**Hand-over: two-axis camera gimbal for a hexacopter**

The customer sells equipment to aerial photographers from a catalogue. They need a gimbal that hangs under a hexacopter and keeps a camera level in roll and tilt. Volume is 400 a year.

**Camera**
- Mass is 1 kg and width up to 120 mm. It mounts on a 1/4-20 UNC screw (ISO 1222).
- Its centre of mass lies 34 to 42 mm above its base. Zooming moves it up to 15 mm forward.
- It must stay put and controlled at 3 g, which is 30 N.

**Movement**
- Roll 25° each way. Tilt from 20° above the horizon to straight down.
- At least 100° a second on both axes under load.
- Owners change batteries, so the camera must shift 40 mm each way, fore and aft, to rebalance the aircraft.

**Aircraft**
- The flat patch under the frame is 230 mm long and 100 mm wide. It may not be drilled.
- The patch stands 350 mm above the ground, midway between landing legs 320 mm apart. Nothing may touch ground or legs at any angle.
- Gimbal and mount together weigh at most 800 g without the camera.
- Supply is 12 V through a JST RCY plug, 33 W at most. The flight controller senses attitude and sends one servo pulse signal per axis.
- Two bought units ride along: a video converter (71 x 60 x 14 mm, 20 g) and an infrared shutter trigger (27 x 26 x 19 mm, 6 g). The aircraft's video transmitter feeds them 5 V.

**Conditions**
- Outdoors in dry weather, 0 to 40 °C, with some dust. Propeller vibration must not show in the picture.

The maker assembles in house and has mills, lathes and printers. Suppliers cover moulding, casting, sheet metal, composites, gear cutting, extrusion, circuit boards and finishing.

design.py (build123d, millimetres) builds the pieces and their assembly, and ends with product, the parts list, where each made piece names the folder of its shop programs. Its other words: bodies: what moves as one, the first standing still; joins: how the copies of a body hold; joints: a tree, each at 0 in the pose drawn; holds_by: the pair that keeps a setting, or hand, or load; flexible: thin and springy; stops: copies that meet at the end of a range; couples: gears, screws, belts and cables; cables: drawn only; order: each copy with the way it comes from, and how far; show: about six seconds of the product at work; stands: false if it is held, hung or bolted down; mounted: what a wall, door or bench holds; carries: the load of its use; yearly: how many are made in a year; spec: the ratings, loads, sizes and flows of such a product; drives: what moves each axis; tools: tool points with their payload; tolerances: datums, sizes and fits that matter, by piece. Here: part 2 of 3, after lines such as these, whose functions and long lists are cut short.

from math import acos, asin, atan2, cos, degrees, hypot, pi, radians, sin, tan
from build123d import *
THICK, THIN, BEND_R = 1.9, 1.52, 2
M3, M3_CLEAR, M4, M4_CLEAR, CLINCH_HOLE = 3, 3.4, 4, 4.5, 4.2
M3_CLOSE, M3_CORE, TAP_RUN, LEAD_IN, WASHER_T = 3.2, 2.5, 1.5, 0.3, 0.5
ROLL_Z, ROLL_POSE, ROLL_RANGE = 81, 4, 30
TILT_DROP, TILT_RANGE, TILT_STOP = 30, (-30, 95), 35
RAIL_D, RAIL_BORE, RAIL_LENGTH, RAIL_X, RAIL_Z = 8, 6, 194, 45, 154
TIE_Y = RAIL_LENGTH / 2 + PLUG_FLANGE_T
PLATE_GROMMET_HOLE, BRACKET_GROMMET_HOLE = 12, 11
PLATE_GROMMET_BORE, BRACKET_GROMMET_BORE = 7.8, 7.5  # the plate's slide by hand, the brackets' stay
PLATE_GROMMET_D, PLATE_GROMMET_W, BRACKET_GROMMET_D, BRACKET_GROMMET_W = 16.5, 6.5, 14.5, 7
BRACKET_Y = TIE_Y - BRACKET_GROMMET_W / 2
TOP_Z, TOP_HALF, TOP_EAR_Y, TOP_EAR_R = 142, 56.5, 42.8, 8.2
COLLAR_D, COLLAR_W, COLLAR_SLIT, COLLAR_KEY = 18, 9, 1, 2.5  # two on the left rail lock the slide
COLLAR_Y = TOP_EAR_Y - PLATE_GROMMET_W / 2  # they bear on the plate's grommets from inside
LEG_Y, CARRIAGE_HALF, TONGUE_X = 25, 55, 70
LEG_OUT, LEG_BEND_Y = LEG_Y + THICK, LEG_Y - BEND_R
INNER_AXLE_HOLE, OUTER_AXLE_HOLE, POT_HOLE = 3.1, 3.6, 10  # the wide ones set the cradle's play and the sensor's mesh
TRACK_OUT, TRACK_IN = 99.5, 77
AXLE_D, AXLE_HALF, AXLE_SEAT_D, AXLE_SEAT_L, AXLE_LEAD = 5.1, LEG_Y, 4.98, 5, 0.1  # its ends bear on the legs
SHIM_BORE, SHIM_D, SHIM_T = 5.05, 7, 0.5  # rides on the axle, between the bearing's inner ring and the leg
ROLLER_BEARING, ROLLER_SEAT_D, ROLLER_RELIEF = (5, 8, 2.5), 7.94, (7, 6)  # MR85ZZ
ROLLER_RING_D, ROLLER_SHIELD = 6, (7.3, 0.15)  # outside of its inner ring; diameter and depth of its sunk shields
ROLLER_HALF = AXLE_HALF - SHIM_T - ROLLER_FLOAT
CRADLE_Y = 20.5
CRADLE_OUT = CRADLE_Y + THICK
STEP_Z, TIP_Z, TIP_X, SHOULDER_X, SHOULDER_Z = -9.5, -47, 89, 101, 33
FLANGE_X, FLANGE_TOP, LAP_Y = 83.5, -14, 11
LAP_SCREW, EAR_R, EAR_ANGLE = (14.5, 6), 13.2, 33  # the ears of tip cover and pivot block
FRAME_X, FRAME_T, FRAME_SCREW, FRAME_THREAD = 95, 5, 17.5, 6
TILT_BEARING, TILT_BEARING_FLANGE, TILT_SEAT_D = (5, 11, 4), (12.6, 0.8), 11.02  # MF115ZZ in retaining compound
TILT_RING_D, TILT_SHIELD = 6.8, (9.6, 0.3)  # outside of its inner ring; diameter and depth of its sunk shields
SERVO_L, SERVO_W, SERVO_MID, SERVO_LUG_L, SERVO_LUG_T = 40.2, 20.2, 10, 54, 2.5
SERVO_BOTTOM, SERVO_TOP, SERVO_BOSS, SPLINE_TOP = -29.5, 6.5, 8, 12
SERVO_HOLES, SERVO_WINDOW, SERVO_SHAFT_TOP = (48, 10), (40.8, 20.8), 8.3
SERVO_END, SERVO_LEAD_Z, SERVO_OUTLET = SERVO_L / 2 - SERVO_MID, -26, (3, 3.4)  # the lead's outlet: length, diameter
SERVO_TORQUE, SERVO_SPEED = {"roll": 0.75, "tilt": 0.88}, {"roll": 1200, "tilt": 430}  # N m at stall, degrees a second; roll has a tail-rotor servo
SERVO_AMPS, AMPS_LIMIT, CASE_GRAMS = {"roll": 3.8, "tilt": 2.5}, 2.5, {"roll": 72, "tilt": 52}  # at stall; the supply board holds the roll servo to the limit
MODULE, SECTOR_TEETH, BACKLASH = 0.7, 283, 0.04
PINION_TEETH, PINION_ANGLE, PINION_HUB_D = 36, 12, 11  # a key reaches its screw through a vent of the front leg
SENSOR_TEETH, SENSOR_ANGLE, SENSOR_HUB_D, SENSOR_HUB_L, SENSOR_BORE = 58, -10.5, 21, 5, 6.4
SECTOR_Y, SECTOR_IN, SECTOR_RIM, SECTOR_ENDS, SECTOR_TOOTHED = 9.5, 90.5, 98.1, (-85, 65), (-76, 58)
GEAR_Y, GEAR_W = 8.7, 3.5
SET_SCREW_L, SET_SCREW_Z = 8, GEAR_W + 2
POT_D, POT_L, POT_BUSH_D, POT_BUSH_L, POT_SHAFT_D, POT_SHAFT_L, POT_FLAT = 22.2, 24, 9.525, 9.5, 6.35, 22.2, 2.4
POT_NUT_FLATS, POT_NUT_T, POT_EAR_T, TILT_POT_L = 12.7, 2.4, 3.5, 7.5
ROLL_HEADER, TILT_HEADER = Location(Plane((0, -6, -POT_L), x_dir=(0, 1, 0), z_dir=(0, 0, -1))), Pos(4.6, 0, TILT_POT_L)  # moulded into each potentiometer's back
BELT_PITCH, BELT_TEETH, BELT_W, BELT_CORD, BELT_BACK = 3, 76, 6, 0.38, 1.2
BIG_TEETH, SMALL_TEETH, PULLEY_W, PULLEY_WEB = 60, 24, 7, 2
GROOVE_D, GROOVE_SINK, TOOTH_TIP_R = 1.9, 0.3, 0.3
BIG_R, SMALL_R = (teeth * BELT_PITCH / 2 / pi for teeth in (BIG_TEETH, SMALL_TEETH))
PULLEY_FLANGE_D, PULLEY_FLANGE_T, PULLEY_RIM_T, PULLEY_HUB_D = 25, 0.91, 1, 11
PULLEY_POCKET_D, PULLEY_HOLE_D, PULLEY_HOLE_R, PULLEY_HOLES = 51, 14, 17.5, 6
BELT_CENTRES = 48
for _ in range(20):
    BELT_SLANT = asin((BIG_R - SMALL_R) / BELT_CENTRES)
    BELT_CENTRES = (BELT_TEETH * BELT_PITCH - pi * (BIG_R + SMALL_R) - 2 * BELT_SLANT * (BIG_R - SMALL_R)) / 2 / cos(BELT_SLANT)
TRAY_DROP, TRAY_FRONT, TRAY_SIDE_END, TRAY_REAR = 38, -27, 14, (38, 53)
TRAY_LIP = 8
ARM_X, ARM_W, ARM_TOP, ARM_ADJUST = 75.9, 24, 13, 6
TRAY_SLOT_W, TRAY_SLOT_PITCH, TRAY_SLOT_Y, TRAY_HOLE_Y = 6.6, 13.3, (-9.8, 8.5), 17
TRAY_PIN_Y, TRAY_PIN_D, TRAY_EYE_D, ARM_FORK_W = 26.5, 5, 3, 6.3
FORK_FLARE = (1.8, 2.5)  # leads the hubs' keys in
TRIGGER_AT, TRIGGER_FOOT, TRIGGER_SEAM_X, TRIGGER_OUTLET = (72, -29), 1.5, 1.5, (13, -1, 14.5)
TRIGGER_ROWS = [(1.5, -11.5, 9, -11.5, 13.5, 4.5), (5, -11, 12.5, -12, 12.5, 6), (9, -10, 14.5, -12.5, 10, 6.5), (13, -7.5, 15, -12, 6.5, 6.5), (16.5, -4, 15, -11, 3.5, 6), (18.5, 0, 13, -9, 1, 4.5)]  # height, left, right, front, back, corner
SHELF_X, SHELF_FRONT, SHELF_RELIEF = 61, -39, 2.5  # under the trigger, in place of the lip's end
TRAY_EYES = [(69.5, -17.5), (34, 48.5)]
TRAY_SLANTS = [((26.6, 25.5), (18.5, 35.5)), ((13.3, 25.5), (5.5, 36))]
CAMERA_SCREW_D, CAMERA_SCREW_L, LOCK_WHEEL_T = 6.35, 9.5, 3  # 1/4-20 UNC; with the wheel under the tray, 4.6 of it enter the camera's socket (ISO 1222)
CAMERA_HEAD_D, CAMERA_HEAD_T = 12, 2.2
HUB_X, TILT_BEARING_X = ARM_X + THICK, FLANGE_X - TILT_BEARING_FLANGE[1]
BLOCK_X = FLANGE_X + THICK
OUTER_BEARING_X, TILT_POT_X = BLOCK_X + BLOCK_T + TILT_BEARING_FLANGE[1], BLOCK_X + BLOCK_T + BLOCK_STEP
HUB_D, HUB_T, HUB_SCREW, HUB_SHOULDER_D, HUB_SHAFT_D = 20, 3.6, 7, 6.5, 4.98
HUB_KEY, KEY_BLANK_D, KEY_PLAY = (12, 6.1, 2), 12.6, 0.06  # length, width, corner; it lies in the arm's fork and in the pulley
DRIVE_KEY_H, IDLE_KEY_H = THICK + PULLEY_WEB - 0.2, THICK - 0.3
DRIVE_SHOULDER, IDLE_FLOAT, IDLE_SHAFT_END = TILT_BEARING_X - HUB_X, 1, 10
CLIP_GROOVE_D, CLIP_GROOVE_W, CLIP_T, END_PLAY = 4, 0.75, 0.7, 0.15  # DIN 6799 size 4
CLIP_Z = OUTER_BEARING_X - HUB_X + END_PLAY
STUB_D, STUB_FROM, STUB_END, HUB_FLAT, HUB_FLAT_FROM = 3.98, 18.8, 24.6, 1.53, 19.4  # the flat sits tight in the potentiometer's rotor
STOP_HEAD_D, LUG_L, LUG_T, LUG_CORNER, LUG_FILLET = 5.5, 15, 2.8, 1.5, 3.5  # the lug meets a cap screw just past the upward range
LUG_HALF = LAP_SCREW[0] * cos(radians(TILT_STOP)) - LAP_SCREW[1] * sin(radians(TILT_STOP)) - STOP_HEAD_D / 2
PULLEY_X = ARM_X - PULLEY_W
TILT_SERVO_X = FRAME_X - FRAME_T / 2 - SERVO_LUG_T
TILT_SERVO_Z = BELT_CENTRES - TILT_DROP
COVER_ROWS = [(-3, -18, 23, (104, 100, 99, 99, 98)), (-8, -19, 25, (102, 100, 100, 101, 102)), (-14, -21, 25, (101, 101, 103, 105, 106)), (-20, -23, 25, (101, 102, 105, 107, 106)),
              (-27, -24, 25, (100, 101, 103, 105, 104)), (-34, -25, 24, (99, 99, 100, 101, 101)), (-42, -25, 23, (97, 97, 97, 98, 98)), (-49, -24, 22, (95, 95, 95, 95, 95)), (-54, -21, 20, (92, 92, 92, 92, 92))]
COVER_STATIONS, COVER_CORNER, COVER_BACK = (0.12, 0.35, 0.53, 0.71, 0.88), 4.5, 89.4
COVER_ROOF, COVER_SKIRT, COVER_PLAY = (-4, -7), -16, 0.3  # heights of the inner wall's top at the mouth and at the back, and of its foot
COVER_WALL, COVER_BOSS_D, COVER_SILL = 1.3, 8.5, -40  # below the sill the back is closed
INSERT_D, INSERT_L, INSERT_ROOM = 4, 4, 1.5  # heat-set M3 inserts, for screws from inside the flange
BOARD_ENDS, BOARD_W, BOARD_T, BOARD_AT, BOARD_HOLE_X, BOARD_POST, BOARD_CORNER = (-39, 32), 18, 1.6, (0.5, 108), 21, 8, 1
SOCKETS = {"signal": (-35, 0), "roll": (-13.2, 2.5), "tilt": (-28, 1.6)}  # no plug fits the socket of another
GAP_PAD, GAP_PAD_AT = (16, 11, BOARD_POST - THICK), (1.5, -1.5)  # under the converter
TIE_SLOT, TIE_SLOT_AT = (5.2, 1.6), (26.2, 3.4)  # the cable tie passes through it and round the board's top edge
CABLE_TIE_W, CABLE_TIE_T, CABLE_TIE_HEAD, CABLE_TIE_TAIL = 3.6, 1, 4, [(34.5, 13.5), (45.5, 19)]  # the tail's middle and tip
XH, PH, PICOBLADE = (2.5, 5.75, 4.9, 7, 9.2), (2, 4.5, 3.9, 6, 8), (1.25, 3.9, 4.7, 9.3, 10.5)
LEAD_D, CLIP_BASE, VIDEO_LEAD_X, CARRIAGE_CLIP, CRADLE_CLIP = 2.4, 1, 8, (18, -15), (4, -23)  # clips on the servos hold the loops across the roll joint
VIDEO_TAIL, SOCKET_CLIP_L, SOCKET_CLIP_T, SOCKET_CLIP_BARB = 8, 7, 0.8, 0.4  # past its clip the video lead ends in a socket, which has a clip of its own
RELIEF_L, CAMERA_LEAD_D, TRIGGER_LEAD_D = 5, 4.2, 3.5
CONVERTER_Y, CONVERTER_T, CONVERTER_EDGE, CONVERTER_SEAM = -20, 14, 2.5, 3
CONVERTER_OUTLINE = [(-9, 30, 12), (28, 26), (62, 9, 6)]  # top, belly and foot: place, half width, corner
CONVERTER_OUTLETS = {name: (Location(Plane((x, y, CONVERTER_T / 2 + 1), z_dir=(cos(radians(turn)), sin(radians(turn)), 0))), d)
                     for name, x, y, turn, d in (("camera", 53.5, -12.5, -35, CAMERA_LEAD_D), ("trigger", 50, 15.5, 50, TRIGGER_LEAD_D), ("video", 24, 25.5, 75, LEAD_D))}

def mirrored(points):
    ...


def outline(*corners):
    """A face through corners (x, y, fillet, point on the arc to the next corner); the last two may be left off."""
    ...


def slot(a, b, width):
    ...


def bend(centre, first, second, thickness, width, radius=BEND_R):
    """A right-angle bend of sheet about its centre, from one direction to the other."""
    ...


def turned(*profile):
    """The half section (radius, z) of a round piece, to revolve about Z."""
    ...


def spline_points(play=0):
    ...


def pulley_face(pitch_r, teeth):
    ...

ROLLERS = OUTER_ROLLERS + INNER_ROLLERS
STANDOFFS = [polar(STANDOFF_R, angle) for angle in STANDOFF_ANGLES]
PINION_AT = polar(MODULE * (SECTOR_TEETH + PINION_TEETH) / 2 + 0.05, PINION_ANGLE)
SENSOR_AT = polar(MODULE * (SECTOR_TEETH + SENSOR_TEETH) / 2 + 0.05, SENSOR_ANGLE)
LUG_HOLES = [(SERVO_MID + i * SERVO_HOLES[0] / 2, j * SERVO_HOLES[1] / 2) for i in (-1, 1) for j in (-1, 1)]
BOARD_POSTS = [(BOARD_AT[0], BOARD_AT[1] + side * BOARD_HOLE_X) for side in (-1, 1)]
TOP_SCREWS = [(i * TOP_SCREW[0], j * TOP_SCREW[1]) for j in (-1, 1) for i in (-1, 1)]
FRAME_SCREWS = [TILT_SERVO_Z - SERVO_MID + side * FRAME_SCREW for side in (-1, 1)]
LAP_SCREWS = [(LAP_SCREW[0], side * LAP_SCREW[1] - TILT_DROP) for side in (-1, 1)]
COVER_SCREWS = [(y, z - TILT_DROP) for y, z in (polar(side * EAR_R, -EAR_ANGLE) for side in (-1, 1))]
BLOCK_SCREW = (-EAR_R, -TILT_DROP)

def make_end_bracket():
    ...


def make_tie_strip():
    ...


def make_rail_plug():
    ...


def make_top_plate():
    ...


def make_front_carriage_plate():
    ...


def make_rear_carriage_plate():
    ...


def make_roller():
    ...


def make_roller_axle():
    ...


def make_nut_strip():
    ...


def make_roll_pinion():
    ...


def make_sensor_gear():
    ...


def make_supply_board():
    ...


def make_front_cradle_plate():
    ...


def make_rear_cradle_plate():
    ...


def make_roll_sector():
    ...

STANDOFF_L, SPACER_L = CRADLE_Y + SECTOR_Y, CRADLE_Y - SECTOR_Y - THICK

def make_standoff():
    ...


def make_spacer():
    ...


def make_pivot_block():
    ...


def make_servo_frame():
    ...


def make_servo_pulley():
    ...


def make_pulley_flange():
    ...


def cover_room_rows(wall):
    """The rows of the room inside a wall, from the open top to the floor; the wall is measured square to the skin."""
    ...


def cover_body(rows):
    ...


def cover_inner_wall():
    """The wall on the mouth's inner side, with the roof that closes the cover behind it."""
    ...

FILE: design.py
def make_tip_cover():
    face_x, side_y = FLANGE_X + THICK, CRADLE_Y - COVER_PLAY
    mid_wall = cover_body(cover_room_rows(COVER_WALL / 2))  # inner wall and bosses end in it
    with BuildPart(mode=Mode.PRIVATE) as room:
        add(cover_body(cover_room_rows(COVER_WALL)))
        Box(4 * TRACK_OUT, 2 * (side_y - COVER_WALL), 2 * TRACK_OUT, mode=Mode.INTERSECT)
        with Locations((-COVER_BACK - COVER_WALL, 0, COVER_SILL)):
            Box(20, 2 * side_y, 20, align=(Align.MIN, Align.CENTER, Align.MAX), mode=Mode.SUBTRACT)
    with BuildPart() as cover:
        add(cover_body(COVER_ROWS))
        add(room.part, mode=Mode.SUBTRACT)
        add(cover_inner_wall() & mid_wall)
        with BuildSketch(Plane.XZ):  # open toward the flange and its nuts
            add(outline((-COVER_BACK, -60), (0, -60), (0, 0), (-COVER_BACK - 6, 0), (-COVER_BACK, COVER_ROOF[1] + 1)))
        extrude(amount=30, both=True, mode=Mode.SUBTRACT)
        for side in (-1, 1):  # rebates for the cradle plates
            with BuildSketch(Plane.XZ.offset(side * side_y)):
                add(outline((-TIP_X - COVER_PLAY, TIP_Z - COVER_PLAY), (0, TIP_Z - COVER_PLAY), (0, 0), (-TRACK_OUT - 0.4, 0), (-TRACK_OUT - 0.2, STEP_Z)))
            extrude(amount=side * 10, mode=Mode.SUBTRACT)
        with BuildPart(mode=Mode.PRIVATE) as bosses:
            with BuildSketch(Plane.YZ.offset(-face_x)):
                with Locations(*COVER_SCREWS):
                    Circle(COVER_BOSS_D / 2)
            extrude(amount=-25)
        add(bosses.part & mid_wall)
        with Locations(*[Plane((-face_x, y, z), z_dir=(1, 0, 0)) for y, z in COVER_SCREWS]):
            Hole(INSERT_D / 2, INSERT_L + INSERT_ROOM)
    return cover.part


# Made pieces: tray

def make_camera_tray():
    bend_x, bend_y, under = ARM_X - BEND_R, TRAY_FRONT + THICK + BEND_R, -TRAY_DROP - THICK
    lip_end, relief_y = SHELF_X - SHELF_RELIEF, bend_y + SHELF_RELIEF
    fork, flare = ARM_FORK_W / 2, ARM_FORK_W / 2 + FORK_FLARE[0]
    with BuildPart() as tray:
        with BuildSketch(Plane.XY.offset(under)):
            shelf = [(lip_end, bend_y), (lip_end, relief_y, 1.2), (SHELF_X, relief_y, 1.2), (SHELF_X, SHELF_FRONT, 2.5), (bend_x, SHELF_FRONT, 2.5)]
            half = [(bend_x, TRAY_SIDE_END), (*TRAY_REAR, 3)]
            add(outline((-bend_x, bend_y), *shelf, *half, *mirrored(half[::-1])))
            for column in range(-3, 4):
                add(slot(*[(column * TRAY_SLOT_PITCH, y) for y in TRAY_SLOT_Y], TRAY_SLOT_W), mode=Mode.SUBTRACT)
            with Locations((0, TRAY_HOLE_Y)), GridLocations(TRAY_SLOT_PITCH, 0, 5, 1):
                Circle(TRAY_SLOT_W / 2, mode=Mode.SUBTRACT)
            with Locations((0, TRAY_PIN_Y)):
                Circle(TRAY_PIN_D / 2, mode=Mode.SUBTRACT)
            for ends in TRAY_SLANTS:
                add(slot(*ends, TRAY_SLOT_W), mode=Mode.SUBTRACT)
                add(slot(*mirrored(ends), TRAY_SLOT_W), mode=Mode.SUBTRACT)
            with Locations(*TRAY_EYES, *mirrored(TRAY_EYES)):
                Circle(TRAY_EYE_D / 2, mode=Mode.SUBTRACT)
        extrude(amount=THICK)
        add(bend(((lip_end - bend_x) / 2, bend_y, under - BEND_R), (0, 0, 1), (0, -1, 0), THICK, lip_end + bend_x))
        with BuildSketch(Plane.XZ.offset(-TRAY_FRONT)):
            add(outline((lip_end, under - BEND_R), (lip_end, -TRAY_DROP - TRAY_LIP, 1.5), (-bend_x, -TRAY_DROP - TRAY_LIP, 1.5), (-bend_x, under - BEND_R)))
        extrude(amount=-THICK)
        for side in (-1, 1):
            add(bend((side * bend_x, 0, BEND_R - TRAY_DROP), (0, 0, -1), (side, 0, 0), THICK, ARM_W))
            with BuildSketch(Plane.YZ.offset(side * ARM_X)):
                add(outline((ARM_W / 2, BEND_R - TRAY_DROP), (ARM_W / 2, ARM_TOP, 4), (-ARM_W / 2, ARM_TOP, 4), (-ARM_W / 2, BEND_R - TRAY_DROP)))
                add(slot((0, -ARM_ADJUST - HUB_KEY[0] / 2), (0, 2 * ARM_TOP), ARM_FORK_W), mode=Mode.SUBTRACT)
                add(outline((fork, ARM_TOP - FORK_FLARE[1]), (flare, ARM_TOP), (-flare, ARM_TOP), (-fork, ARM_TOP - FORK_FLARE[1])), mode=Mode.SUBTRACT)
                for y in (-HUB_SCREW, HUB_SCREW):
                    add(slot((y, -ARM_ADJUST), (y, ARM_ADJUST), M3_CLEAR), mode=Mode.SUBTRACT)
            extrude(amount=side * THICK)
    return tray.part


def hub_profile(shoulder, *shaft_end):
    """The half section of a hub from its seat on the arm to the end of its shaft."""
    return turned((0, 0), (HUB_D / 2, 0), (HUB_D / 2, HUB_T - LEAD_IN), (HUB_D / 2 - LEAD_IN, HUB_T), (HUB_SHOULDER_D / 2, HUB_T), (HUB_SHOULDER_D / 2, shoulder), (HUB_SHAFT_D / 2, shoulder),
                  *shaft_end, (0, shaft_end[-1][1]))


def hub_key(height):
    with BuildPart() as key:
        with BuildSketch():
            RectangleRounded(*HUB_KEY)
        extrude(amount=-height)
        chamfer(key.edges().group_by(Axis.Z)[0], LEAD_IN)
    return key.part


def hub_lug_face():
    with BuildSketch() as face:
        Circle(HUB_D / 2)
        add(outline((0, LUG_HALF), (-LUG_L, LUG_HALF, LUG_CORNER), (-LUG_L, -LUG_HALF, LUG_CORNER), (0, -LUG_HALF)))
        fillet(face.vertices().filter_by(lambda v: abs(hypot(v.X, v.Y) - HUB_D / 2) < 0.01 and v.X < 0), LUG_FILLET)
    return face.sketch


def make_pivot_hub():
    shaft, groove, stub, clip_end = HUB_SHAFT_D / 2, CLIP_GROOVE_D / 2, STUB_D / 2, CLIP_Z + CLIP_GROOVE_W
    with BuildPart() as hub:
        revolve(hub_profile(DRIVE_SHOULDER, (shaft, CLIP_Z), (groove, CLIP_Z), (groove, clip_end), (shaft, clip_end), (shaft, STUB_FROM - LEAD_IN), (shaft - LEAD_IN, STUB_FROM),
                            (stub, STUB_FROM), (stub, STUB_END - LEAD_IN), (stub - LEAD_IN, STUB_END)), Axis.Z)
        extrude(hub_lug_face(), LUG_T, dir=(0, 0, 1))
        add(hub_key(DRIVE_KEY_H))
        with Locations((HUB_FLAT, 0, HUB_FLAT_FROM)):
            Box(2, 6, 10, align=(Align.MIN, Align.CENTER, Align.MIN), mode=Mode.SUBTRACT)
        with GridLocations(0, 2 * HUB_SCREW, 1, 2):
            Hole(M3 / 2)
    return hub.part


def make_idle_hub():
    shaft = HUB_SHAFT_D / 2
    with BuildPart() as hub:
        revolve(hub_profile(DRIVE_SHOULDER - IDLE_FLOAT, (shaft, IDLE_SHAFT_END - LEAD_IN), (shaft - LEAD_IN, IDLE_SHAFT_END)), Axis.Z)
        add(hub_key(IDLE_KEY_H))
        with GridLocations(0, 2 * HUB_SCREW, 1, 2):
            Hole(M3 / 2)
    return hub.part


def key_seat():
    with BuildSketch() as seat:
        RectangleRounded(HUB_KEY[0] + KEY_PLAY, HUB_KEY[1] + KEY_PLAY, HUB_KEY[2] - 0.2)
    return seat.sketch


def make_tilt_pulley():
    with BuildPart() as pulley:
        with BuildSketch():
            add(pulley_face(BIG_R, BIG_TEETH))
            add(key_seat(), mode=Mode.SUBTRACT)
            with GridLocations(0, 2 * HUB_SCREW, 1, 2):
                Circle(M3_CLOSE / 2, mode=Mode.SUBTRACT)
            with PolarLocations(PULLEY_HOLE_R, PULLEY_HOLES):
                Circle(PULLEY_HOLE_D / 2, mode=Mode.SUBTRACT)
        extrude(amount=PULLEY_W)
        with BuildSketch(Plane.XY.offset(PULLEY_WEB)):
            Circle(PULLEY_POCKET_D / 2)
        extrude(amount=PULLEY_W, mode=Mode.SUBTRACT)
    return pulley.part


# Bought pieces

def ring(bore, outside, width):
    with BuildPart() as part:
        revolve(turned((bore / 2, 0), (outside / 2, 0), (outside / 2, width), (bore / 2, width)), Axis.Z)
    return part.part


def make_button_screw(length):
    with BuildPart() as screw:
        revolve(turned((0, -length), (1.15, -length), (M3 / 2, 0.36 - length), (M3 / 2, 0), (2.85, 0), (2.85, 0.25, 0, (2.2, 1.1)), (1.2, 1.65), (0, 1.65)), Axis.Z)
        with BuildSketch(Plane.XY.offset(1.65)):
            RegularPolygon(1, 6, major_radius=False)
        extrude(amount=-1.1, mode=Mode.SUBTRACT)
    return screw.part


def make_cap_screw(d, pitch, length, head_d, key):
    tip = 0.7 * pitch
    with BuildPart() as screw:
        revolve(turned((0, -length), (d / 2 - tip, -length), (d / 2, tip - length), (d / 2, 0), (head_d / 2, 0), (head_d / 2, 0.9 * d), (0.45 * head_d, d), (0, d)), Axis.Z)
        with BuildSketch(Plane.XY.offset(d)):
            RegularPolygon(key / 2, 6, major_radius=False)
        extrude(amount=-0.55 * d, mode=Mode.SUBTRACT)
    return screw.part


def make_shaft_clip():
    with BuildPart() as clip:
        with BuildSketch():
            Circle(9 / 2)
            Circle(CLIP_GROOVE_D / 2, mode=Mode.SUBTRACT)
            Rectangle(9, 3.2, align=(Align.MIN, Align.CENTER), mode=Mode.SUBTRACT)
        extrude(amount=CLIP_T)
    return clip.part


def make_set_screw():
    with BuildPart() as screw:
        revolve(turned((0, -SET_SCREW_L), (1.15, -SET_SCREW_L), (M3 / 2, 0.36 - SET_SCREW_L), (M3 / 2, 0), (0, 0)), Axis.Z)
        with BuildSketch():
            RegularPolygon(0.75, 6, major_radius=False)
        extrude(amount=-1.2, mode=Mode.SUBTRACT)
    return screw.part


def make_lock_nut():
    with BuildPart() as nut:
        with BuildSketch():
            RegularPolygon(5.5 / 2, 6, major_radius=False)
        extrude(amount=2.4)
        revolve(turned((0, 2.4), (2.6, 2.4), (2.6, 3.6), (2.2, 4), (0, 4)), Axis.Z)
        Hole(M3 / 2)
    return nut.part


def make_clinch_nut():
    with BuildPart() as nut:
        revolve(turned((M3 / 2, -0.9), (CLINCH_HOLE / 2, -0.9), (CLINCH_HOLE / 2, 0), (3.15, 0), (3.15, 1.5), (M3 / 2, 1.5)), Axis.Z)
    return nut.part


def make_insert():
    with BuildPart() as insert:
        revolve(turned((M3 / 2, -INSERT_L), (INSERT_D / 2, -INSERT_L), (INSERT_D / 2, 0), (M3 / 2, 0)), Axis.Z)
    return insert.part


def make_grommet(bore, outside, width, hole, panel):
    half = [(bore / 2, width / 2, 0.8), (outside / 2, width / 2, 2), (outside / 2, panel / 2), (hole / 2, panel / 2)]
    with BuildPart() as grommet:
        revolve(turned(*half, *[(r, -z, *rest) for r, z, *rest in half[::-1]]), Axis.Z)
    return grommet.part


def make_rail_collar():
    with BuildPart() as collar:
        with BuildSketch():
            Circle(COLLAR_D / 2)
            Circle(RAIL_D / 2, mode=Mode.SUBTRACT)
            Rectangle(COLLAR_SLIT, COLLAR_D, align=(Align.CENTER, Align.MIN), mode=Mode.SUBTRACT)
        extrude(amount=COLLAR_W)
        with BuildSketch(Plane((-COLLAR_D / 2, (RAIL_D + COLLAR_D) / 4, COLLAR_W / 2), z_dir=(1, 0, 0))):  # socket of its clamp screw
            RegularPolygon(COLLAR_KEY / 2, 6, major_radius=False)
        extrude(amount=COLLAR_D / 3, mode=Mode.SUBTRACT)
    return collar.part


def make_roller_bearing_outer():
    (_, outside, width), (shield_d, sunk) = ROLLER_BEARING, ROLLER_SHIELD
    half = [(ROLLER_RING_D / 2 + 0.05, sunk), (shield_d / 2, sunk), (shield_d / 2, 0), (outside / 2, 0)]
    with BuildPart() as outer:
        revolve(turned(*half, *[(r, width - z) for r, z in half[::-1]]), Axis.Z)
    return outer.part


def make_tilt_bearing_outer():
    (_, outside, width), (flange_d, flange_t), (shield_d, sunk), bore = TILT_BEARING, TILT_BEARING_FLANGE, TILT_SHIELD, TILT_RING_D / 2 + 0.05
    with BuildPart() as outer:
        revolve(turned((bore, sunk), (shield_d / 2, sunk), (shield_d / 2, 0), (flange_d / 2, 0), (flange_d / 2, flange_t), (outside / 2, flange_t), (outside / 2, width - 0.2), (outside / 2 - 0.2, width),
                       (shield_d / 2, width), (shield_d / 2, width - sunk), (bore, width - sunk)), Axis.Z)
    return outer.part


def make_servo_case():
    with BuildPart() as case:
        with BuildSketch(Plane((SERVO_MID, 0, SERVO_BOTTOM))):
            RectangleRounded(SERVO_L, SERVO_W, 2)
        extrude(amount=SERVO_TOP - SERVO_BOTTOM)
        chamfer(case.edges().group_by(Axis.Z)[0] + case.edges().group_by(Axis.Z)[-1], 0.8)
        for z in (-6, -23):  # seams of the three-part case
            with BuildSketch(Plane((SERVO_MID, 0, z))):
                Rectangle(SERVO_LUG_L, 2 * SERVO_W)
                RectangleRounded(SERVO_L - 0.6, SERVO_W - 0.6, 1.7, mode=Mode.SUBTRACT)
            extrude(amount=0.4, mode=Mode.SUBTRACT)
        with BuildSketch():
            with Locations((SERVO_MID, 0)):
                RectangleRounded(SERVO_LUG_L, 18, 2)
            with Locations(*LUG_HOLES):
                Circle(4.3 / 2, mode=Mode.SUBTRACT)
        extrude(amount=-SERVO_LUG_T)
        with BuildSketch(Plane.YZ.offset(-SERVO_END)):
            with Locations((0, SERVO_LEAD_Z)):
                Circle(SERVO_OUTLET[1] / 2)
        extrude(amount=-SERVO_OUTLET[0])
        Cylinder(13 / 2, SERVO_BOSS, align=(Align.CENTER, Align.CENTER, Align.MIN))
        with Locations((0, 0, SERVO_BOSS)):
            Hole(6.05 / 2, SERVO_BOSS)
    return case.part


def make_servo_output():
    with BuildPart() as output:
        Cylinder(6 / 2, SERVO_SHAFT_TOP, align=(Align.CENTER, Align.CENTER, Align.MIN))
        extrude(outline(*spline_points(0.01)), SPLINE_TOP)
        with Locations((0, 0, SPLINE_TOP)):
            Hole(M3 / 2, 8)
    return output.part


def make_roll_pot_body():
    with BuildPart() as body:
        revolve(turned((0, -POT_L), (POT_D / 2, -POT_L, 1), (POT_D / 2, 0), (POT_BUSH_D / 2, 0), (POT_BUSH_D / 2, POT_BUSH_L), (3.2, POT_BUSH_L), (3.2, -2.45), (4.6, -2.45), (4.6, -4.05), (0, -4.05)), Axis.Z)
        with Locations(ROLL_HEADER):
            add(make_socket(PH, 3))
    return body.part


def make_roll_pot_shaft():
    with BuildPart() as shaft:
        revolve(turned((0, -4), (4.5, -4), (4.5, -2.5), (POT_SHAFT_D / 2, -2.5), (POT_SHAFT_D / 2, POT_SHAFT_L - 0.5), (POT_SHAFT_D / 2 - 0.5, POT_SHAFT_L), (0, POT_SHAFT_L)), Axis.Z)
        with Locations((POT_FLAT, 0, POT_BUSH_L + 3)):
            Box(2, 8, 12, align=(Align.MIN, Align.CENTER, Align.MIN), mode=Mode.SUBTRACT)
    return shaft.part


def make_pot_nut():
    with BuildPart() as nut:
        with BuildSketch():
            RegularPolygon(POT_NUT_FLATS / 2, 6, major_radius=False)
            Circle(POT_BUSH_D / 2, mode=Mode.SUBTRACT)
        extrude(amount=POT_NUT_T)
    return nut.part


def make_tilt_pot_body():
    with BuildPart() as body:
        extrude(slot((0, 0), (EAR_R, 0), 7), POT_EAR_T)
        Cylinder(16 / 2, TILT_POT_L, align=(Align.CENTER, Align.CENTER, Align.MIN))
        Cylinder(9.6 / 2, 1.4, align=(Align.CENTER, Align.CENTER, Align.MIN), mode=Mode.SUBTRACT)
        Cylinder(7.05 / 2, 6.7, align=(Align.CENTER, Align.CENTER, Align.MIN), mode=Mode.SUBTRACT)
        Hole(4.6 / 2)
        with Locations((EAR_R, 0)):
            Hole(M3_CLEAR / 2)
        with Locations(TILT_HEADER):
            add(make_socket(PH, 3))
    return body.part


def make_tilt_pot_rotor():
    with BuildPart() as rotor:
        with BuildSketch(Plane.XY.offset(1.7)):
            Circle(7 / 2)
            Circle(4 / 2, mode=Mode.SUBTRACT)
            with Locations((1.5, 0)):
                Rectangle(1, 3, align=(Align.MIN, Align.CENTER))
        extrude(amount=5)
    return rotor.part


def belt_point(run, inset):
    """A point inside the belt's pitch line, so far along it from the far side of the big pulley; the small pulley is at the origin."""
    big_arc, straight = BIG_R * (pi / 2 + BELT_SLANT), BELT_CENTRES * cos(BELT_SLANT)
    if run > BELT_TEETH * BELT_PITCH / 2:
        x, y = belt_point(BELT_TEETH * BELT_PITCH - run, inset)
        return x, -y
    if run > big_arc + straight:
        angle = pi / 2 + BELT_SLANT + (run - big_arc - straight) / SMALL_R
        return (SMALL_R - inset) * cos(angle), (SMALL_R - inset) * sin(angle)
    angle, along = min(run, big_arc) / BIG_R, max(run - big_arc, 0)
    return BELT_CENTRES + (BIG_R - inset) * cos(angle) - along * sin(angle), (BIG_R - inset) * sin(angle) + along * cos(angle)


def make_belt():
    def loop(inset):
        small, big = [(x - (r - inset) * sin(BELT_SLANT), (r - inset) * cos(BELT_SLANT)) for x, r in ((0, SMALL_R), (BELT_CENTRES, BIG_R))]
        return outline((*small, 0, (inset - SMALL_R, 0)), (small[0], -small[1]), (big[0], -big[1], 0, (BELT_CENTRES + BIG_R - inset, 0)), big)

    with BuildPart() as belt:
        with BuildSketch():
            add(loop(BELT_CORD - BELT_BACK))
            add(loop(BELT_CORD), mode=Mode.SUBTRACT)
            with Locations(*[belt_point(k * BELT_PITCH, BELT_CORD + GROOVE_SINK) for k in range(BELT_TEETH)]):
                Circle(0.8)  # round teeth
        extrude(amount=BELT_W)
    return belt.part


def make_socket(series, poles):
    pitch, width, beyond, height, _ = series
    pins = (poles - 1) * pitch
    with BuildPart() as socket:
        Box(width, pins + beyond, height, align=(Align.CENTER, Align.CENTER, Align.MIN))
        with Locations((0, 0, 1.5)):
            Box(width - 1.5, pins + beyond - 1.5, height, align=(Align.CENTER, Align.CENTER, Align.MIN), mode=Mode.SUBTRACT)
        with Locations((width / 2 - 0.4, 0, 3)), GridLocations(0, pins, 1, 2):
            Box(1, 1, height, align=(Align.CENTER, Align.CENTER, Align.MIN), mode=Mode.SUBTRACT)
    return socket.part


def make_plug(series, poles):
    pitch, width, beyond, _, top = series
    pins = (poles - 1) * pitch
    with BuildPart() as plug:
        with Locations((0, 0, top)):
            Box(width - 1.48, pins + beyond - 1.48, top - 1.5, align=(Align.CENTER, Align.CENTER, Align.MAX))
        with Locations((width / 2 - 0.6, 0, top)), GridLocations(0, pins, 1, 2):
            Box(0.8, 0.8, top - 3.2, align=(Align.CENTER, Align.CENTER, Align.MAX))
    return plug.part


def make_gap_pad():
    with BuildPart() as pad:
        Box(*GAP_PAD, align=(Align.CENTER, Align.CENTER, Align.MAX))
    return pad.part


def make_cable_tie():
    start, end, top, t = TIE_SLOT_AT[0] + TIE_SLOT[1] / 2 - 0.2, BOARD_ENDS[1], BOARD_T + 1.5, CABLE_TIE_T
    head, (middle, tip) = top + t + CABLE_TIE_HEAD, CABLE_TIE_TAIL
    with BuildPart() as tie:
        with BuildSketch(Plane.XZ):
            add(outline((start - t, -t, 0.8), (end + t, -t, 0.8), (end + t, head, 0.8), (end - CABLE_TIE_HEAD, head, 0.8), (end - CABLE_TIE_HEAD, top + t), (start - t, top + t, 0.8)))
            add(outline((start, 0), (end, 0), (end, top), (start, top)), mode=Mode.SUBTRACT)
            SlotArc(Edge.make_three_point_arc((end - 1.5, head - 1), middle, tip), t)
        extrude(amount=CABLE_TIE_W / 2, both=True)
    return tie.part


def make_lead_clip():
    base, top, half = CLIP_BASE, CLIP_BASE + LEAD_D, LEAD_D / 2
    with BuildPart() as clip:
        with BuildSketch(Plane.XZ):
            add(outline((-5, 0), (5, 0), (5, base), (-half, base), (-half, top, 1), (half + 1, top), (half + 1, top + 1, 0.4), (-half - 1, top + 1, 2), (-half - 1, base), (-5, base)))
        extrude(amount=5, both=True)
    return clip.part


def make_socket_clip():
    pitch, width, beyond, *_ = PICOBLADE
    half, top, t = (3 * pitch + beyond) / 2, CLIP_BASE + width, SOCKET_CLIP_T
    arm = [(half + 3, 0), (half + 3, CLIP_BASE), (half + t, CLIP_BASE), (half + t, top + 1.5), (half + t / 2, top + 1.5), (half - SOCKET_CLIP_BARB, top), (half, top), (half, CLIP_BASE)]
    with BuildPart() as clip:
        with BuildSketch(Plane.XZ):
            add(outline(*arm, *mirrored(arm)[::-1]))
        extrude(amount=SOCKET_CLIP_L)
    return clip.part


def make_power_plug():
    with BuildPart() as plug:
        Box(7, 4, 19, align=(Align.CENTER, Align.CENTER, Align.MIN))
        fillet(plug.edges().filter_by(Axis.Z), 0.5)
        with Locations((0, 0, 19)):
            Box(5.4, 2.6, 16, mode=Mode.SUBTRACT)
    return plug.part


def rounded_box(length, width, height, radius):
    with BuildPart() as box:
        Box(length, width, height, align=(Align.CENTER, Align.CENTER, Align.MIN))
        fillet(box.edges().filter_by(Axis.Z), radius)
        fillet(box.edges().group_by(Axis.Z)[-1], 1.2)
    return box.part


def trigger_body(inset=0):
    with BuildPart() as body:
        for z, left, right, front, back, corner in TRIGGER_ROWS:
            with BuildSketch(Plane(((left + right) / 2, (front + back) / 2, z - inset * (z > TRIGGER_FOOT)))):
                RectangleRounded(right - left - 2 * inset, back - front - 2 * inset, corner)
        loft()
    return body.part


def make_shutter_trigger():
    _, left, right, front, back, corner = TRIGGER_ROWS[0]
    with BuildPart() as trigger:
        add(trigger_body())
        with Locations((TRIGGER_SEAM_X, 0, 0)):  # seam of the end cap
            Box(0.6, 60, 60, mode=Mode.SUBTRACT)
        add(trigger_body(0.4))
        with BuildSketch(Plane(((left + right) / 2, (front + back) / 2, 0))):  # foot, with its tape
            RectangleRounded(right - left + 2, back - front + 1, corner)
        extrude(amount=TRIGGER_FOOT)
        with BuildSketch(Plane(TRIGGER_OUTLET, z_dir=(1, 0, 0))):  # strain relief
            Circle(2.8)
        extrude(amount=RELIEF_L, taper=8)
    return trigger.part


def converter_outline(inset=0):
    """Seen from outside, with x down: a shield that narrows toward the tray."""
    (top, top_half, top_r), (belly, belly_half), (foot, foot_half, foot_r) = CONVERTER_OUTLINE
    return outline((top + inset, top_half - inset, top_r - inset, (belly, belly_half - inset)), (foot - inset, foot_half - inset, foot_r - inset),
                   (foot - inset, inset - foot_half, foot_r - inset, (belly, inset - belly_half)), (top + inset, inset - top_half, top_r - inset))


def make_video_converter():
    with BuildPart() as case:
        extrude(converter_outline(), CONVERTER_T, dir=(0, 0, 1))
        fillet(case.edges().group_by(Axis.Z)[0] + case.edges().group_by(Axis.Z)[-1], CONVERTER_EDGE)
        with BuildSketch(Plane.XY.offset(CONVERTER_SEAM)):  # seam of its two shells
            Rectangle(200, 200)
            add(converter_outline(0.5), mode=Mode.SUBTRACT)
        extrude(amount=0.6, mode=Mode.SUBTRACT)
        for outlet, d in CONVERTER_OUTLETS.values():  # strain reliefs
            with BuildSketch(Plane(outlet)):
                Circle(d / 2 + 1.2)
            extrude(amount=RELIEF_L, taper=8)
    return case.part


def make_camera_plug():
    with BuildPart() as plug:
        add(rounded_box(30, 22, 9, 3))
        with BuildSketch(Plane((-9, -5, 9))):  # mini HDMI shell
            Trapezoid(10.4, 2.6, 70)
        extrude(amount=6.5)
        with BuildSketch(Plane((-15, -1.5, 4.5), z_dir=(-1, 0, 0))):  # strain relief
            Circle(3.2)
        extrude(amount=4, taper=8)
    return plug.part


def make_camera_screw():
    with BuildPart() as screw:
        revolve(turned((0, -CAMERA_SCREW_L), (2.7, -CAMERA_SCREW_L), (CAMERA_SCREW_D / 2, 0.5 - CAMERA_SCREW_L), (CAMERA_SCREW_D / 2, 0),
                       (CAMERA_HEAD_D / 2, 0), (CAMERA_HEAD_D / 2, CAMERA_HEAD_T, 1), (0, CAMERA_HEAD_T)), Axis.Z)
        with Locations((0, 0, CAMERA_HEAD_T)):  # for a coin
            Box(2 * CAMERA_HEAD_D, 2, CAMERA_HEAD_T, mode=Mode.SUBTRACT)
    return screw.part


def make_lock_wheel():
    with BuildPart() as wheel:
        with BuildSketch():
            Circle(8)
            with PolarLocations(8.8, 10):
                Circle(1.6, mode=Mode.SUBTRACT)
            Circle(CAMERA_SCREW_D / 2, mode=Mode.SUBTRACT)
        extrude(amount=LOCK_WHEEL_T)
    return wheel.part


# Places

X, Y, Z = Vector(1, 0, 0), Vector(0, 1, 0), Vector(0, 0, 1)
CARRIAGE = Pos(0, 0, ROLL_Z)
CRADLE = CARRIAGE * Rot(0, ROLL_POSE, 0)
TRAY = CRADLE * Pos(0, 0, -TILT_DROP)


def place(frame, origin, axis, x_dir=None):
    """A piece's origin, z and x in a frame."""
    return frame * Location(Plane(origin, x_dir=x_dir or (X if abs(axis.X) < 0.5 else -Z), z_dir=axis))


def point(frame, *xyz):
    return list((frame * Pos(*xyz)).position)


def way(frame, axis):
    return list(Vector(*point(frame, *axis)) - frame.position)


def mesh_turn(teeth, angle):
    """The turn, seen from the front, that puts a gear in mesh with the sector and its +x side lowest."""
    share = (90 - angle + ROLL_POSE) * SECTOR_TEETH / 360 % 1
    return 270 - angle + (share - 0.5) * 360 / teeth


ROLL_SERVO = place(CARRIAGE, (PINION_AT[0], LEG_OUT, PINION_AT[1]), -Y)
ROLL_OUTPUT = ROLL_SERVO * Rot(0, 0, mesh_turn(PINION_TEETH, PINION_ANGLE))
ROLL_POT = place(CARRIAGE, (SENSOR_AT[0], LEG_OUT, SENSOR_AT[1]), -Y)
SENSOR = ROLL_POT * Rot(0, 0, mesh_turn(SENSOR_TEETH, SENSOR_ANGLE))
SENSOR_GEAR = SENSOR * Pos(0, 0, LEG_OUT - GEAR_Y - GEAR_W)
TILT_SERVO = place(CRADLE, (TILT_SERVO_X, 0, TILT_SERVO_Z), -X)
TILT_ROTOR = place(TRAY, (TILT_POT_X, 0, 0), X)
TILT_POT = TILT_ROTOR * Rot(0, 0, 90)
BOARD = place(CARRIAGE, (BOARD_AT[0], LEG_Y + BOARD_POST, BOARD_AT[1]), Y, Z)
POWER_PLUG = place(CARRIAGE, (-129.2, 31, 65), Vector(-9, -6, -16), Vector(2, -3, 0))
CAMERA_SCREW_AT = TRAY_SLANTS[0][1]  # stowed, wheel on top; with a camera the wheel goes under the tray and the screw into any slot
OVER = Rot(180, 0, 0)
TRIGGER = place(TRAY, (*TRIGGER_AT, -TRAY_DROP), Z)
CONVERTER = place(CRADLE, (TILT_SERVO_X - SERVO_BOTTOM, CONVERTER_Y, TILT_SERVO_Z), X)
CAMERA_PLUG = Pos(189, -57, 0) * Rot(0, 0, 50)

LEAD_CLIPS = [place(ROLL_SERVO, (CARRIAGE_CLIP[0], -SERVO_W / 2, CARRIAGE_CLIP[1]), -Y, -Z), ROLL_SERVO * Pos(VIDEO_LEAD_X, -5, SERVO_BOTTOM) * OVER, place(TILT_SERVO, (CRADLE_CLIP[0], -SERVO_W / 2, CRADLE_CLIP[1]), -Y, Z)]
SOCKET_CLIP = LEAD_CLIPS[1] * Pos(0, -VIDEO_TAIL, 0)
VIDEO_SOCKET = place(SOCKET_CLIP, (0, 0, CLIP_BASE + PICOBLADE[1] / 2), -Y, Z)
SENSOR_SOCKETS = [ROLL_POT * ROLL_HEADER, TILT_POT * TILT_HEADER]
TILT_BEARINGS = [place(TRAY, (-TILT_BEARING_X, 0, 0), -X), place(TRAY, (TILT_BEARING_X, 0, 0), X), place(TRAY, (OUTER_BEARING_X, 0, 0), -X)]
SIDES = (-1, 1)

if __name__ == "__main__":
    rail, rail_plug, tie_strip, bracket, cap_screw = ring(RAIL_BORE, RAIL_D, RAIL_LENGTH), make_rail_plug(), make_tie_strip(), make_end_bracket(), make_cap_screw(M4, 0.7, 10, 7, 3)
    plate_grommet = make_grommet(PLATE_GROMMET_BORE, PLATE_GROMMET_D, PLATE_GROMMET_W, PLATE_GROMMET_HOLE, THIN)
    bracket_grommet = make_grommet(BRACKET_GROMMET_BORE, BRACKET_GROMMET_D, BRACKET_GROMMET_W, BRACKET_GROMMET_HOLE, THICK)
    rail_collar = make_rail_collar()
    screw_6, screw_8, screw_10, screw_20 = (make_button_screw(length) for length in (6, 8, 10, 20))
    washer, shim, lock_nut, insert = ring(M3_CLOSE, 7, WASHER_T), ring(SHIM_BORE, SHIM_D, SHIM_T), make_lock_nut(), make_insert()
    clinch_nut, board_post, sensor_plug = make_clinch_nut(), ring(M3, CLINCH_HOLE, BOARD_POST), make_plug(PH, 3)
    roller, axle, nut_strip, lead_clip = make_roller(), make_roller_axle(), make_nut_strip(), make_lead_clip()
    roller_inner, roller_outer = ring(ROLLER_BEARING[0], ROLLER_RING_D, ROLLER_BEARING[2]), make_roller_bearing_outer()
    tilt_inner, tilt_outer = ring(TILT_BEARING[0], TILT_RING_D, TILT_BEARING[2]), make_tilt_bearing_outer()
    servo_case, servo_output, standoff, spacer = make_servo_case(), make_servo_output(), make_standoff(), make_spacer()
    rail_ends = lambda y: [place(CARRIAGE, (i * RAIL_X, j * y, RAIL_Z), j * Y) for j in SIDES for i in SIDES]
    axle_ends = lambda y: [place(CARRIAGE, (x, side * y, z), side * Y) for x, z in ROLLERS for side in SIDES]
    lap_screws = [place(CRADLE, (side * (FLANGE_X - THICK), y, z), -side * X) for side in SIDES for y, z in LAP_SCREWS]

    assembly = Compound(children=[
        *[place(CARRIAGE, (side * RAIL_X, -RAIL_LENGTH / 2, RAIL_Z), Y) * rail for side in SIDES],  # Rail
        *[at * OVER * rail_plug for at in rail_ends(TIE_Y)],  # Rail plug
        *[place(CARRIAGE, (0, side * TIE_Y, RAIL_Z), side * Y) * tie_strip for side in SIDES],  # Tie strip
        *[at * cap_screw for at in rail_ends(TIE_Y + THIN)],  # Tie screw
        *[place(CARRIAGE, (0, side * BRACKET_Y, RAIL_Z), Z, -side * X) * bracket for side in SIDES],  # End bracket
        *[at * bracket_grommet for at in rail_ends(BRACKET_Y)],  # Bracket grommet
        *[at * plate_grommet for at in rail_ends(TOP_EAR_Y)],  # Plate grommet
        *[place(CARRIAGE, (-RAIL_X, y, RAIL_Z), -Y) * rail_collar for y in (COLLAR_W - COLLAR_Y, COLLAR_Y)],  # Rail collar
        CARRIAGE * Pos(0, 0, TOP_Z) * make_top_plate(),  # Top plate-1
        *[place(CARRIAGE, (x, y, TOP_Z + THIN), Z) * screw_6 for x, y in TOP_SCREWS if y < 0],  # Front top screw
        *[place(CARRIAGE, (x, y, TOP_Z + THIN), Z) * screw_8 for x, y in TOP_SCREWS if y > 0],  # Rear top screw
        *[place(CARRIAGE, (x, y, TOP_Z - THICK * (1 if y < 0 else 2)), -Z) * clinch_nut for x, y in TOP_SCREWS],  # Clinch nut
        CARRIAGE * make_front_carriage_plate(),  # Front carriage plate-1
        CARRIAGE * make_rear_carriage_plate(),  # Rear carriage plate-1
        *[place(CARRIAGE, (x, 0, z), Y) * roller for x, z in ROLLERS],  # Roller
        *[place(CARRIAGE, (x, 0, z), Y) * axle for x, z in ROLLERS],  # Roller axle
        *[at * roller_outer for at in axle_ends(ROLLER_HALF - ROLLER_BEARING[2])],  # Roller bearing outer
        *[at * roller_inner for at in axle_ends(ROLLER_HALF - ROLLER_BEARING[2])],  # Roller bearing inner
        *[at * shim for at in axle_ends(AXLE_HALF - SHIM_T)],  # Axle washer
        *[at * screw_8 for at in axle_ends(LEG_OUT)],  # Axle screw with thread lock
        ROLL_SERVO * servo_case,  # Roll servo case-1
        ROLL_OUTPUT * servo_output,  # Roll servo output-1
        TILT_SERVO * servo_case,  # Tilt servo case-1
        TILT_SERVO * servo_output,  # Tilt servo output-1
        *[ROLL_SERVO * Pos(x, y, -SERVO_LUG_T) * OVER * washer for x, y in LUG_HOLES],  # Washer
        *[ROLL_SERVO * Pos(x, y, -SERVO_LUG_T - WASHER_T) * OVER * screw_10 for x, y in LUG_HOLES],  # Roll servo screw
        *[ROLL_SERVO * Pos(SERVO_MID + side * SERVO_HOLES[0] / 2, 0, THICK) * nut_strip for side in SIDES],  # Nut strip
        *[TILT_SERVO * Pos(x, y, 0) * washer for x, y in LUG_HOLES],  # Washer
        *[TILT_SERVO * Pos(x, y, WASHER_T) * screw_8 for x, y in LUG_HOLES],  # Tilt servo screw
        *[at * lead_clip for at in LEAD_CLIPS],  # Lead clip
        SOCKET_CLIP * make_socket_clip(),  # Socket clip-1
        VIDEO_SOCKET * make_socket(PICOBLADE, 4),  # Video socket-1
        *[at * sensor_plug for at in SENSOR_SOCKETS],  # Sensor plug
        ROLL_OUTPUT * Pos(0, 0, LEG_OUT - GEAR_Y) * OVER * make_roll_pinion(),  # Roll pinion-1
        ROLL_OUTPUT * Pos(0, 0, LEG_OUT - GEAR_Y) * screw_10,  # Pinion screw-1
        ROLL_POT * make_roll_pot_body(),  # Roll potentiometer-1
        SENSOR * make_roll_pot_shaft(),  # Roll potentiometer shaft-1
        ROLL_POT * Pos(0, 0, THICK) * ring(POT_HOLE, POT_NUT_FLATS, WASHER_T),  # Toothed washer-1
        ROLL_POT * Pos(0, 0, THICK + WASHER_T) * make_pot_nut(),  # Potentiometer nut-1
        SENSOR_GEAR * make_sensor_gear(),  # Sensor gear-1
        place(SENSOR_GEAR, (POT_FLAT + SET_SCREW_L, 0, SET_SCREW_Z), X) * make_set_screw(),  # Set screw-1
        *[place(CARRIAGE, (x, LEG_Y, z), Y) * board_post for x, z in BOARD_POSTS],  # Board post
        BOARD * Pos(*GAP_PAD_AT) * make_gap_pad(),  # Thermal pad-1
        BOARD * make_supply_board(),  # Supply board-1
        *[BOARD * Pos(side * BOARD_HOLE_X, 0, BOARD_T) * screw_6 for side in SIDES],  # Board screw
        BOARD * Pos(*SOCKETS["signal"], BOARD_T) * make_socket(PH, 4),  # Signal socket-1
        BOARD * Pos(*SOCKETS["roll"], BOARD_T) * make_socket(XH, 3),  # Roll socket-1
        BOARD * Pos(*SOCKETS["roll"], BOARD_T) * make_plug(XH, 3),  # Roll plug-1
        BOARD * Pos(*SOCKETS["tilt"], BOARD_T) * make_socket(XH, 4),  # Tilt socket-1
        BOARD * Pos(*SOCKETS["tilt"], BOARD_T) * make_plug(XH, 4),  # Tilt plug-1
        BOARD * Pos(0, TIE_SLOT_AT[1], 0) * make_cable_tie(),  # Cable tie-1
        POWER_PLUG * make_power_plug(),  # Power plug-1
        CRADLE * make_front_cradle_plate(),  # Front cradle plate-1
        CRADLE * make_rear_cradle_plate(),  # Rear cradle plate-1
        place(CRADLE, (0, SECTOR_Y + THICK, 0), -Y) * make_roll_sector(),  # Roll sector-1
        *[place(CRADLE, (x, SECTOR_Y - STANDOFF_L / 2, z), Y) * standoff for x, z in STANDOFFS],  # Standoff
        *[place(CRADLE, (x, CRADLE_Y - SPACER_L / 2, z), Y) * spacer for x, z in STANDOFFS],  # Spacer
        *[place(CRADLE, (x, -CRADLE_OUT, z), -Y) * screw_6 for x, z in STANDOFFS],  # Standoff screw
        *[place(CRADLE, (x, CRADLE_OUT, z), Y) * screw_20 for x, z in STANDOFFS],  # Sector screw
        *[at * screw_10 for at in lap_screws[:3]],  # Lap screw
        lap_screws[3] * make_cap_screw(M3, 0.5, 10, STOP_HEAD_D, 2.5),  # Stop screw-1
        *[place(CRADLE, (-FLANGE_X - THICK, y, z), -X) * lock_nut for y, z in LAP_SCREWS],  # Lock nut
        place(TRAY, (BLOCK_X, 0, 0), X) * make_pivot_block(),  # Pivot block-1
        place(CRADLE, (FLANGE_X, *BLOCK_SCREW), -X) * screw_8,  # Block screw-1
        TILT_SERVO * Pos(SERVO_MID, 0, TILT_SERVO_X - FRAME_X) * make_servo_frame(),  # Servo frame-1
        *[place(CRADLE, (FRAME_X, side * CRADLE_OUT, z), side * Y) * screw_6 for side in SIDES for z in FRAME_SCREWS],  # Frame screw
        TILT_SERVO * Pos(0, 0, TILT_SERVO_X - PULLEY_X) * OVER * make_servo_pulley(),  # Servo pulley-1
        TILT_SERVO * Pos(0, 0, TILT_SERVO_X - PULLEY_X) * make_pulley_flange(),  # Pulley flange-1
        TILT_SERVO * Pos(0, 0, TILT_SERVO_X - PULLEY_X + PULLEY_FLANGE_T) * make_button_screw(16),  # Pulley screw-1
        TILT_SERVO * Pos(0, 0, TILT_SERVO_X - ARM_X + (PULLEY_W - BELT_W) / 2) * make_belt(),  # Belt-1
        *[at * tilt_outer for at in TILT_BEARINGS],  # Tilt bearing outer
        *[at * tilt_inner for at in TILT_BEARINGS],  # Tilt bearing inner
        place(TRAY, (-HUB_X, 0, 0), -X) * make_idle_hub(),  # Idle hub-1
        place(TRAY, (HUB_X, 0, 0), X) * make_pivot_hub(),  # Pivot hub-1
        place(TRAY, (HUB_X + CLIP_Z, 0, 0), X, Z) * make_shaft_clip(),  # Shaft clip-1
        TILT_POT * make_tilt_pot_body(),  # Tilt potentiometer-1
        TILT_ROTOR * make_tilt_pot_rotor(),  # Tilt potentiometer rotor-1
        TILT_POT * Pos(EAR_R, 0, POT_EAR_T) * screw_8,  # Potentiometer screw-1
        CRADLE * make_tip_cover(),  # Tip cover-1
        *[place(CRADLE, (-FLANGE_X - THICK, y, z), X) * insert for y, z in COVER_SCREWS],  # Cover insert
        *[place(CRADLE, (-FLANGE_X, y, z), X) * screw_6 for y, z in COVER_SCREWS],  # Cover screw
        TRAY * make_camera_tray(),  # Camera tray-1
        place(TRAY, (ARM_X, 0, 0), -X) * make_tilt_pulley(),  # Tilt pulley-1
        *[place(TRAY, (-ARM_X, side * HUB_SCREW, 0), X) * washer for side in SIDES],  # Washer
        *[place(TRAY, (WASHER_T - ARM_X, side * HUB_SCREW, 0), X) * screw_6 for side in SIDES],  # Arm screw
        *[place(TRAY, (ARM_X - PULLEY_WEB, side * HUB_SCREW, 0), -X) * screw_8 for side in SIDES],  # Hub screw
        place(TRAY, (*CAMERA_SCREW_AT, -TRAY_DROP - THICK), -Z) * make_camera_screw(),  # Camera screw-1
        place(TRAY, (*CAMERA_SCREW_AT, -TRAY_DROP), Z) * make_lock_wheel(),  # Lock wheel-1
        TRIGGER * make_shutter_trigger(),  # Shutter trigger-1
        CONVERTER * make_video_converter(),  # Video converter-1
        CAMERA_PLUG * make_camera_plug(),  # Camera plug-1
    ])


def copies(name, *numbers):
    return [f"{name}-{n}" for n in (range(1, numbers[0] + 1) if len(numbers) == 1 else range(numbers[0], numbers[1] + 1))]


def made(name, material, finish, **more):
    return {name: {"folder": name.lower().replace(" ", "_"), "material": material, "finish": finish, **more}}


def thread(male, d, pitch, start, end):
    return {"male": male, "d": d, "pitch": pitch, "from": [0, 0, start], "to": [0, 0, end]}


def cable(d, finish, *stations):
    """A cable through stations (body, point), which runs smoothly from each to the next."""
    points = [Vector(*at) for _, at in stations]
    ways = [(points[min(k + 1, len(points) - 1)] - points[max(k - 1, 0)]).normalized() for k in range(len(points))]
    return {"d": d, "finish": finish, "through": [[body, list(at), list(along)] for (body, _), at, along in zip(stations, points, ways)]}


def on(body, frame, *points):
    return [(body, point(frame, *at)) for at in points]


def twisted(path, strand, radius=0.8, lay=20):
    """One of two wires laid round a path."""
    line = Edge.make_spline([Vector(*at) for at in path])
    count = round(4 * line.length / lay)
    for k in range(count + 1):
        along = line % (k / count)
        across = along.cross(Vector(0.3, 0.65, -0.7)).normalized()
        angle = pi * (k / 2 + strand)
        yield tuple(line @ (k / count) + (across * cos(angle) + along.cross(across) * sin(angle)) * radius)


def put(names, direction=None, travel=20, **more):
    return {"put": [names] if isinstance(names, str) else names, **({"from": list(direction), "travel": travel} if direction is not None else {}), **more}


def roller_steps(n):
    front, rear = 2 * n - 1, 2 * n
    x, z = ROLLERS[n - 1]
    return [{"group": f"roller {n}", "steps": [
        put(f"Roller-{n}"),
        put([f"Roller bearing outer-{front}", f"Roller bearing inner-{front}"], -Y), put(f"Roller axle-{n}", Y, 60),
        put([f"Roller bearing outer-{rear}", f"Roller bearing inner-{rear}"], Y), put(f"Axle washer-{rear}", Y)]},
        put(f"@roller {n}", -Y if n < 3 else -Vector(x, 0, z).normalized(), 40), put(f"Axle screw with thread lock-{rear}", Y), put(f"Axle washer-{front}", -Y)]


def bearing_rings(n):
    return [f"Tilt bearing outer-{n}", f"Tilt bearing inner-{n}"]


def key_flanks(z, play):
    """The four flanks of the drive's key or of its seat, each held to a quarter of the play between them."""
    length, width = ((size + play) / 2 for size in HUB_KEY[:2])
    return [{"at": at, "place": KEY_PLAY / 4} for side in SIDES for at in ([side * length, 0, z], [0, side * width, z])]


def through_clip(clip, *runs):
    return [point(clip, 0, run, CLIP_BASE + LEAD_D / 2) for run in runs]


def from_converter(name):
    """Where a lead leaves its strain relief on the converter."""
    return on("cradle", CONVERTER * CONVERTER_OUTLETS[name][0], (0, 0, RELIEF_L), (0, 0, RELIEF_L + 3))


def out_of(socket, series):
    """Where a lead leaves the plug in that socket."""
    return [point(socket, 0, 0, series[-1] + run) for run in (0, 2)]


SHEET, BAR, HARD = "aluminium 5052-H32", "aluminium 6061-T6", "aluminium 7075-T6"
SILVER, BLACK, GREY, GOLD = "aluminium", "#1b1a1a anodised aluminium", "#64656b anodised aluminium", "#e0a02e anodised aluminium"
PALE, SERVO_FINISH = "#c9cac6 anodised aluminium", {"roll": "#9c9ea1 anodised aluminium", "tilt": "black plastic"}
SERVOS = {joint: f"digital servo 40 x 20 x 37 mm, 6 V {SERVO_AMPS[joint]} A, {torque} N m, {60 / SERVO_SPEED[joint]:.2f} s per 60 degrees, 25T spline, continuous rotation, for an external potentiometer"
          for joint, torque in SERVO_TORQUE.items()}
# Of its potentiometer's track, the roll range takes 27% and the tilt range 37%: both lie within the half that a servo's driver spans. The flight controller sets the end points.
ROLL_SENSOR = "wirewound potentiometer 5 kOhm, 22 mm, 3 turns, 3/8-32 bush, with 3-pole JST PH header"
TILT_SENSOR = "hollow-shaft potentiometer 5 kOhm, 16 mm, 340 degrees, 4 mm D bore, with 3-pole JST PH header"
# M3 screws take 0.6 N m, or 0.25 N m where they clamp plastic, and the M4 tie screws 1.2 N m; all take thread lock where they have no lock nut.
# The camera screw is drawn to 1 N m with a coin, and the rail collars' own screws to 0.3 N m.
SCREWS = {6: ["Front top screw", "Board screw", "Standoff screw", "Frame screw", "Arm screw", "Cover screw"],
          8: ["Rear top screw", "Axle screw with thread lock", "Tilt servo screw", "Potentiometer screw", "Block screw", "Hub screw"],
          10: ["Roll servo screw", "Lap screw", "Pinion screw"], 16: ["Pulley screw"], 20: ["Sector screw"]}
LEAD, OUTLET_X = "#b4501e plastic", -SERVO_END - SERVO_OUTLET[0]
ROLL_RATIO, TILT_RATIO, EFFICIENCY = SECTOR_TEETH / PINION_TEETH, BIG_TEETH / SMALL_TEETH, 0.95
ACROSS, UP = Vector(*way(CRADLE, X)), Vector(*way(CRADLE, Z))
SLEEVE_PATH = [(-20, 30.5, 133), (-29, 29.5, 132.5), (-42, 29.5, 132.5), (-52, 30.5, 135), (-57, 30.5, 135.5)]
POWER_PATH = [*SLEEVE_PATH, (-62, 30.5, 132.5), (-70, 28.5, 120), (-78, 28, 108), (-84, 26, 96), (-90, 25, 84.5), (-103, 34, 85), (-113, 37, 81), (-121, 38, 77), (-126.5, 35, 71), (-129.2, 31, 65)]

product = {
    "name": "Two-axis camera gimbal for a hexacopter",
    "yearly": 400,
    "pieces": {
        **made("End bracket", SHEET, GREY), **made("Tie strip", SHEET, BLACK), **made("Rail plug", BAR, SILVER), **made("Top plate", SHEET, BLACK),
        **made("Front carriage plate", SHEET, SILVER), **made("Rear carriage plate", SHEET, SILVER),
        **made("Roller", "acetal (POM)", "#2b2b2d plastic"), **made("Roller axle", HARD, SILVER), **made("Nut strip", BAR, SILVER),
        **made("Roll pinion", HARD, PALE), **made("Sensor gear", "acetal (POM)", "black plastic"), **made("Supply board", "FR4", "blue plastic"),
        **made("Front cradle plate", SHEET, SILVER), **made("Rear cradle plate", SHEET, SILVER), **made("Roll sector", HARD, GOLD),
        **made("Standoff", BAR, GOLD), **made("Spacer", BAR, GOLD), **made("Servo frame", BAR, GOLD), **made("Servo pulley", BAR, BLACK), **made("Pulley flange", SHEET, BLACK),
        **made("Tip cover", "PA12", "#70727c plastic"), **made("Camera tray", SHEET, "#2c2e33 anodised aluminium"), **made("Tilt pulley", BAR, BLACK),
        **made("Pivot block", BAR, GOLD), **made("Pivot hub", HARD, GOLD), **made("Idle hub", HARD, GOLD),
        **{name: {"bought": f"ISO7380 M3x{length}", "finish": "stainless steel"} for length, names in SCREWS.items() for name in names},
        "Tie screw": {"bought": "ISO4762 M4x10", "finish": "blackened steel"},
        "Stop screw": {"bought": "ISO4762 M3x10", "finish": "stainless steel"},
        "Shaft clip": {"bought": f"DIN6799 {CLIP_GROOVE_D}", "finish": "stainless steel"},
        "Set screw": {"bought": f"ISO4026 M3x{SET_SCREW_L}"},
        "Washer": {"bought": "ISO7089 M3", "finish": "stainless steel"},
        "Lock nut": {"bought": "ISO10511 M3"},
        "Axle washer": {"bought": "bearing shim washer 5 x 7 x 0.5", "material": "stainless steel", "finish": "stainless steel"},
        "Clinch nut": {"bought": "CLINCH M3"},
        "Cover insert": {"bought": f"INSERT M3x{INSERT_L}"},
        "Board post": {"bought": f"STANDOFF M3x{BOARD_POST}"},
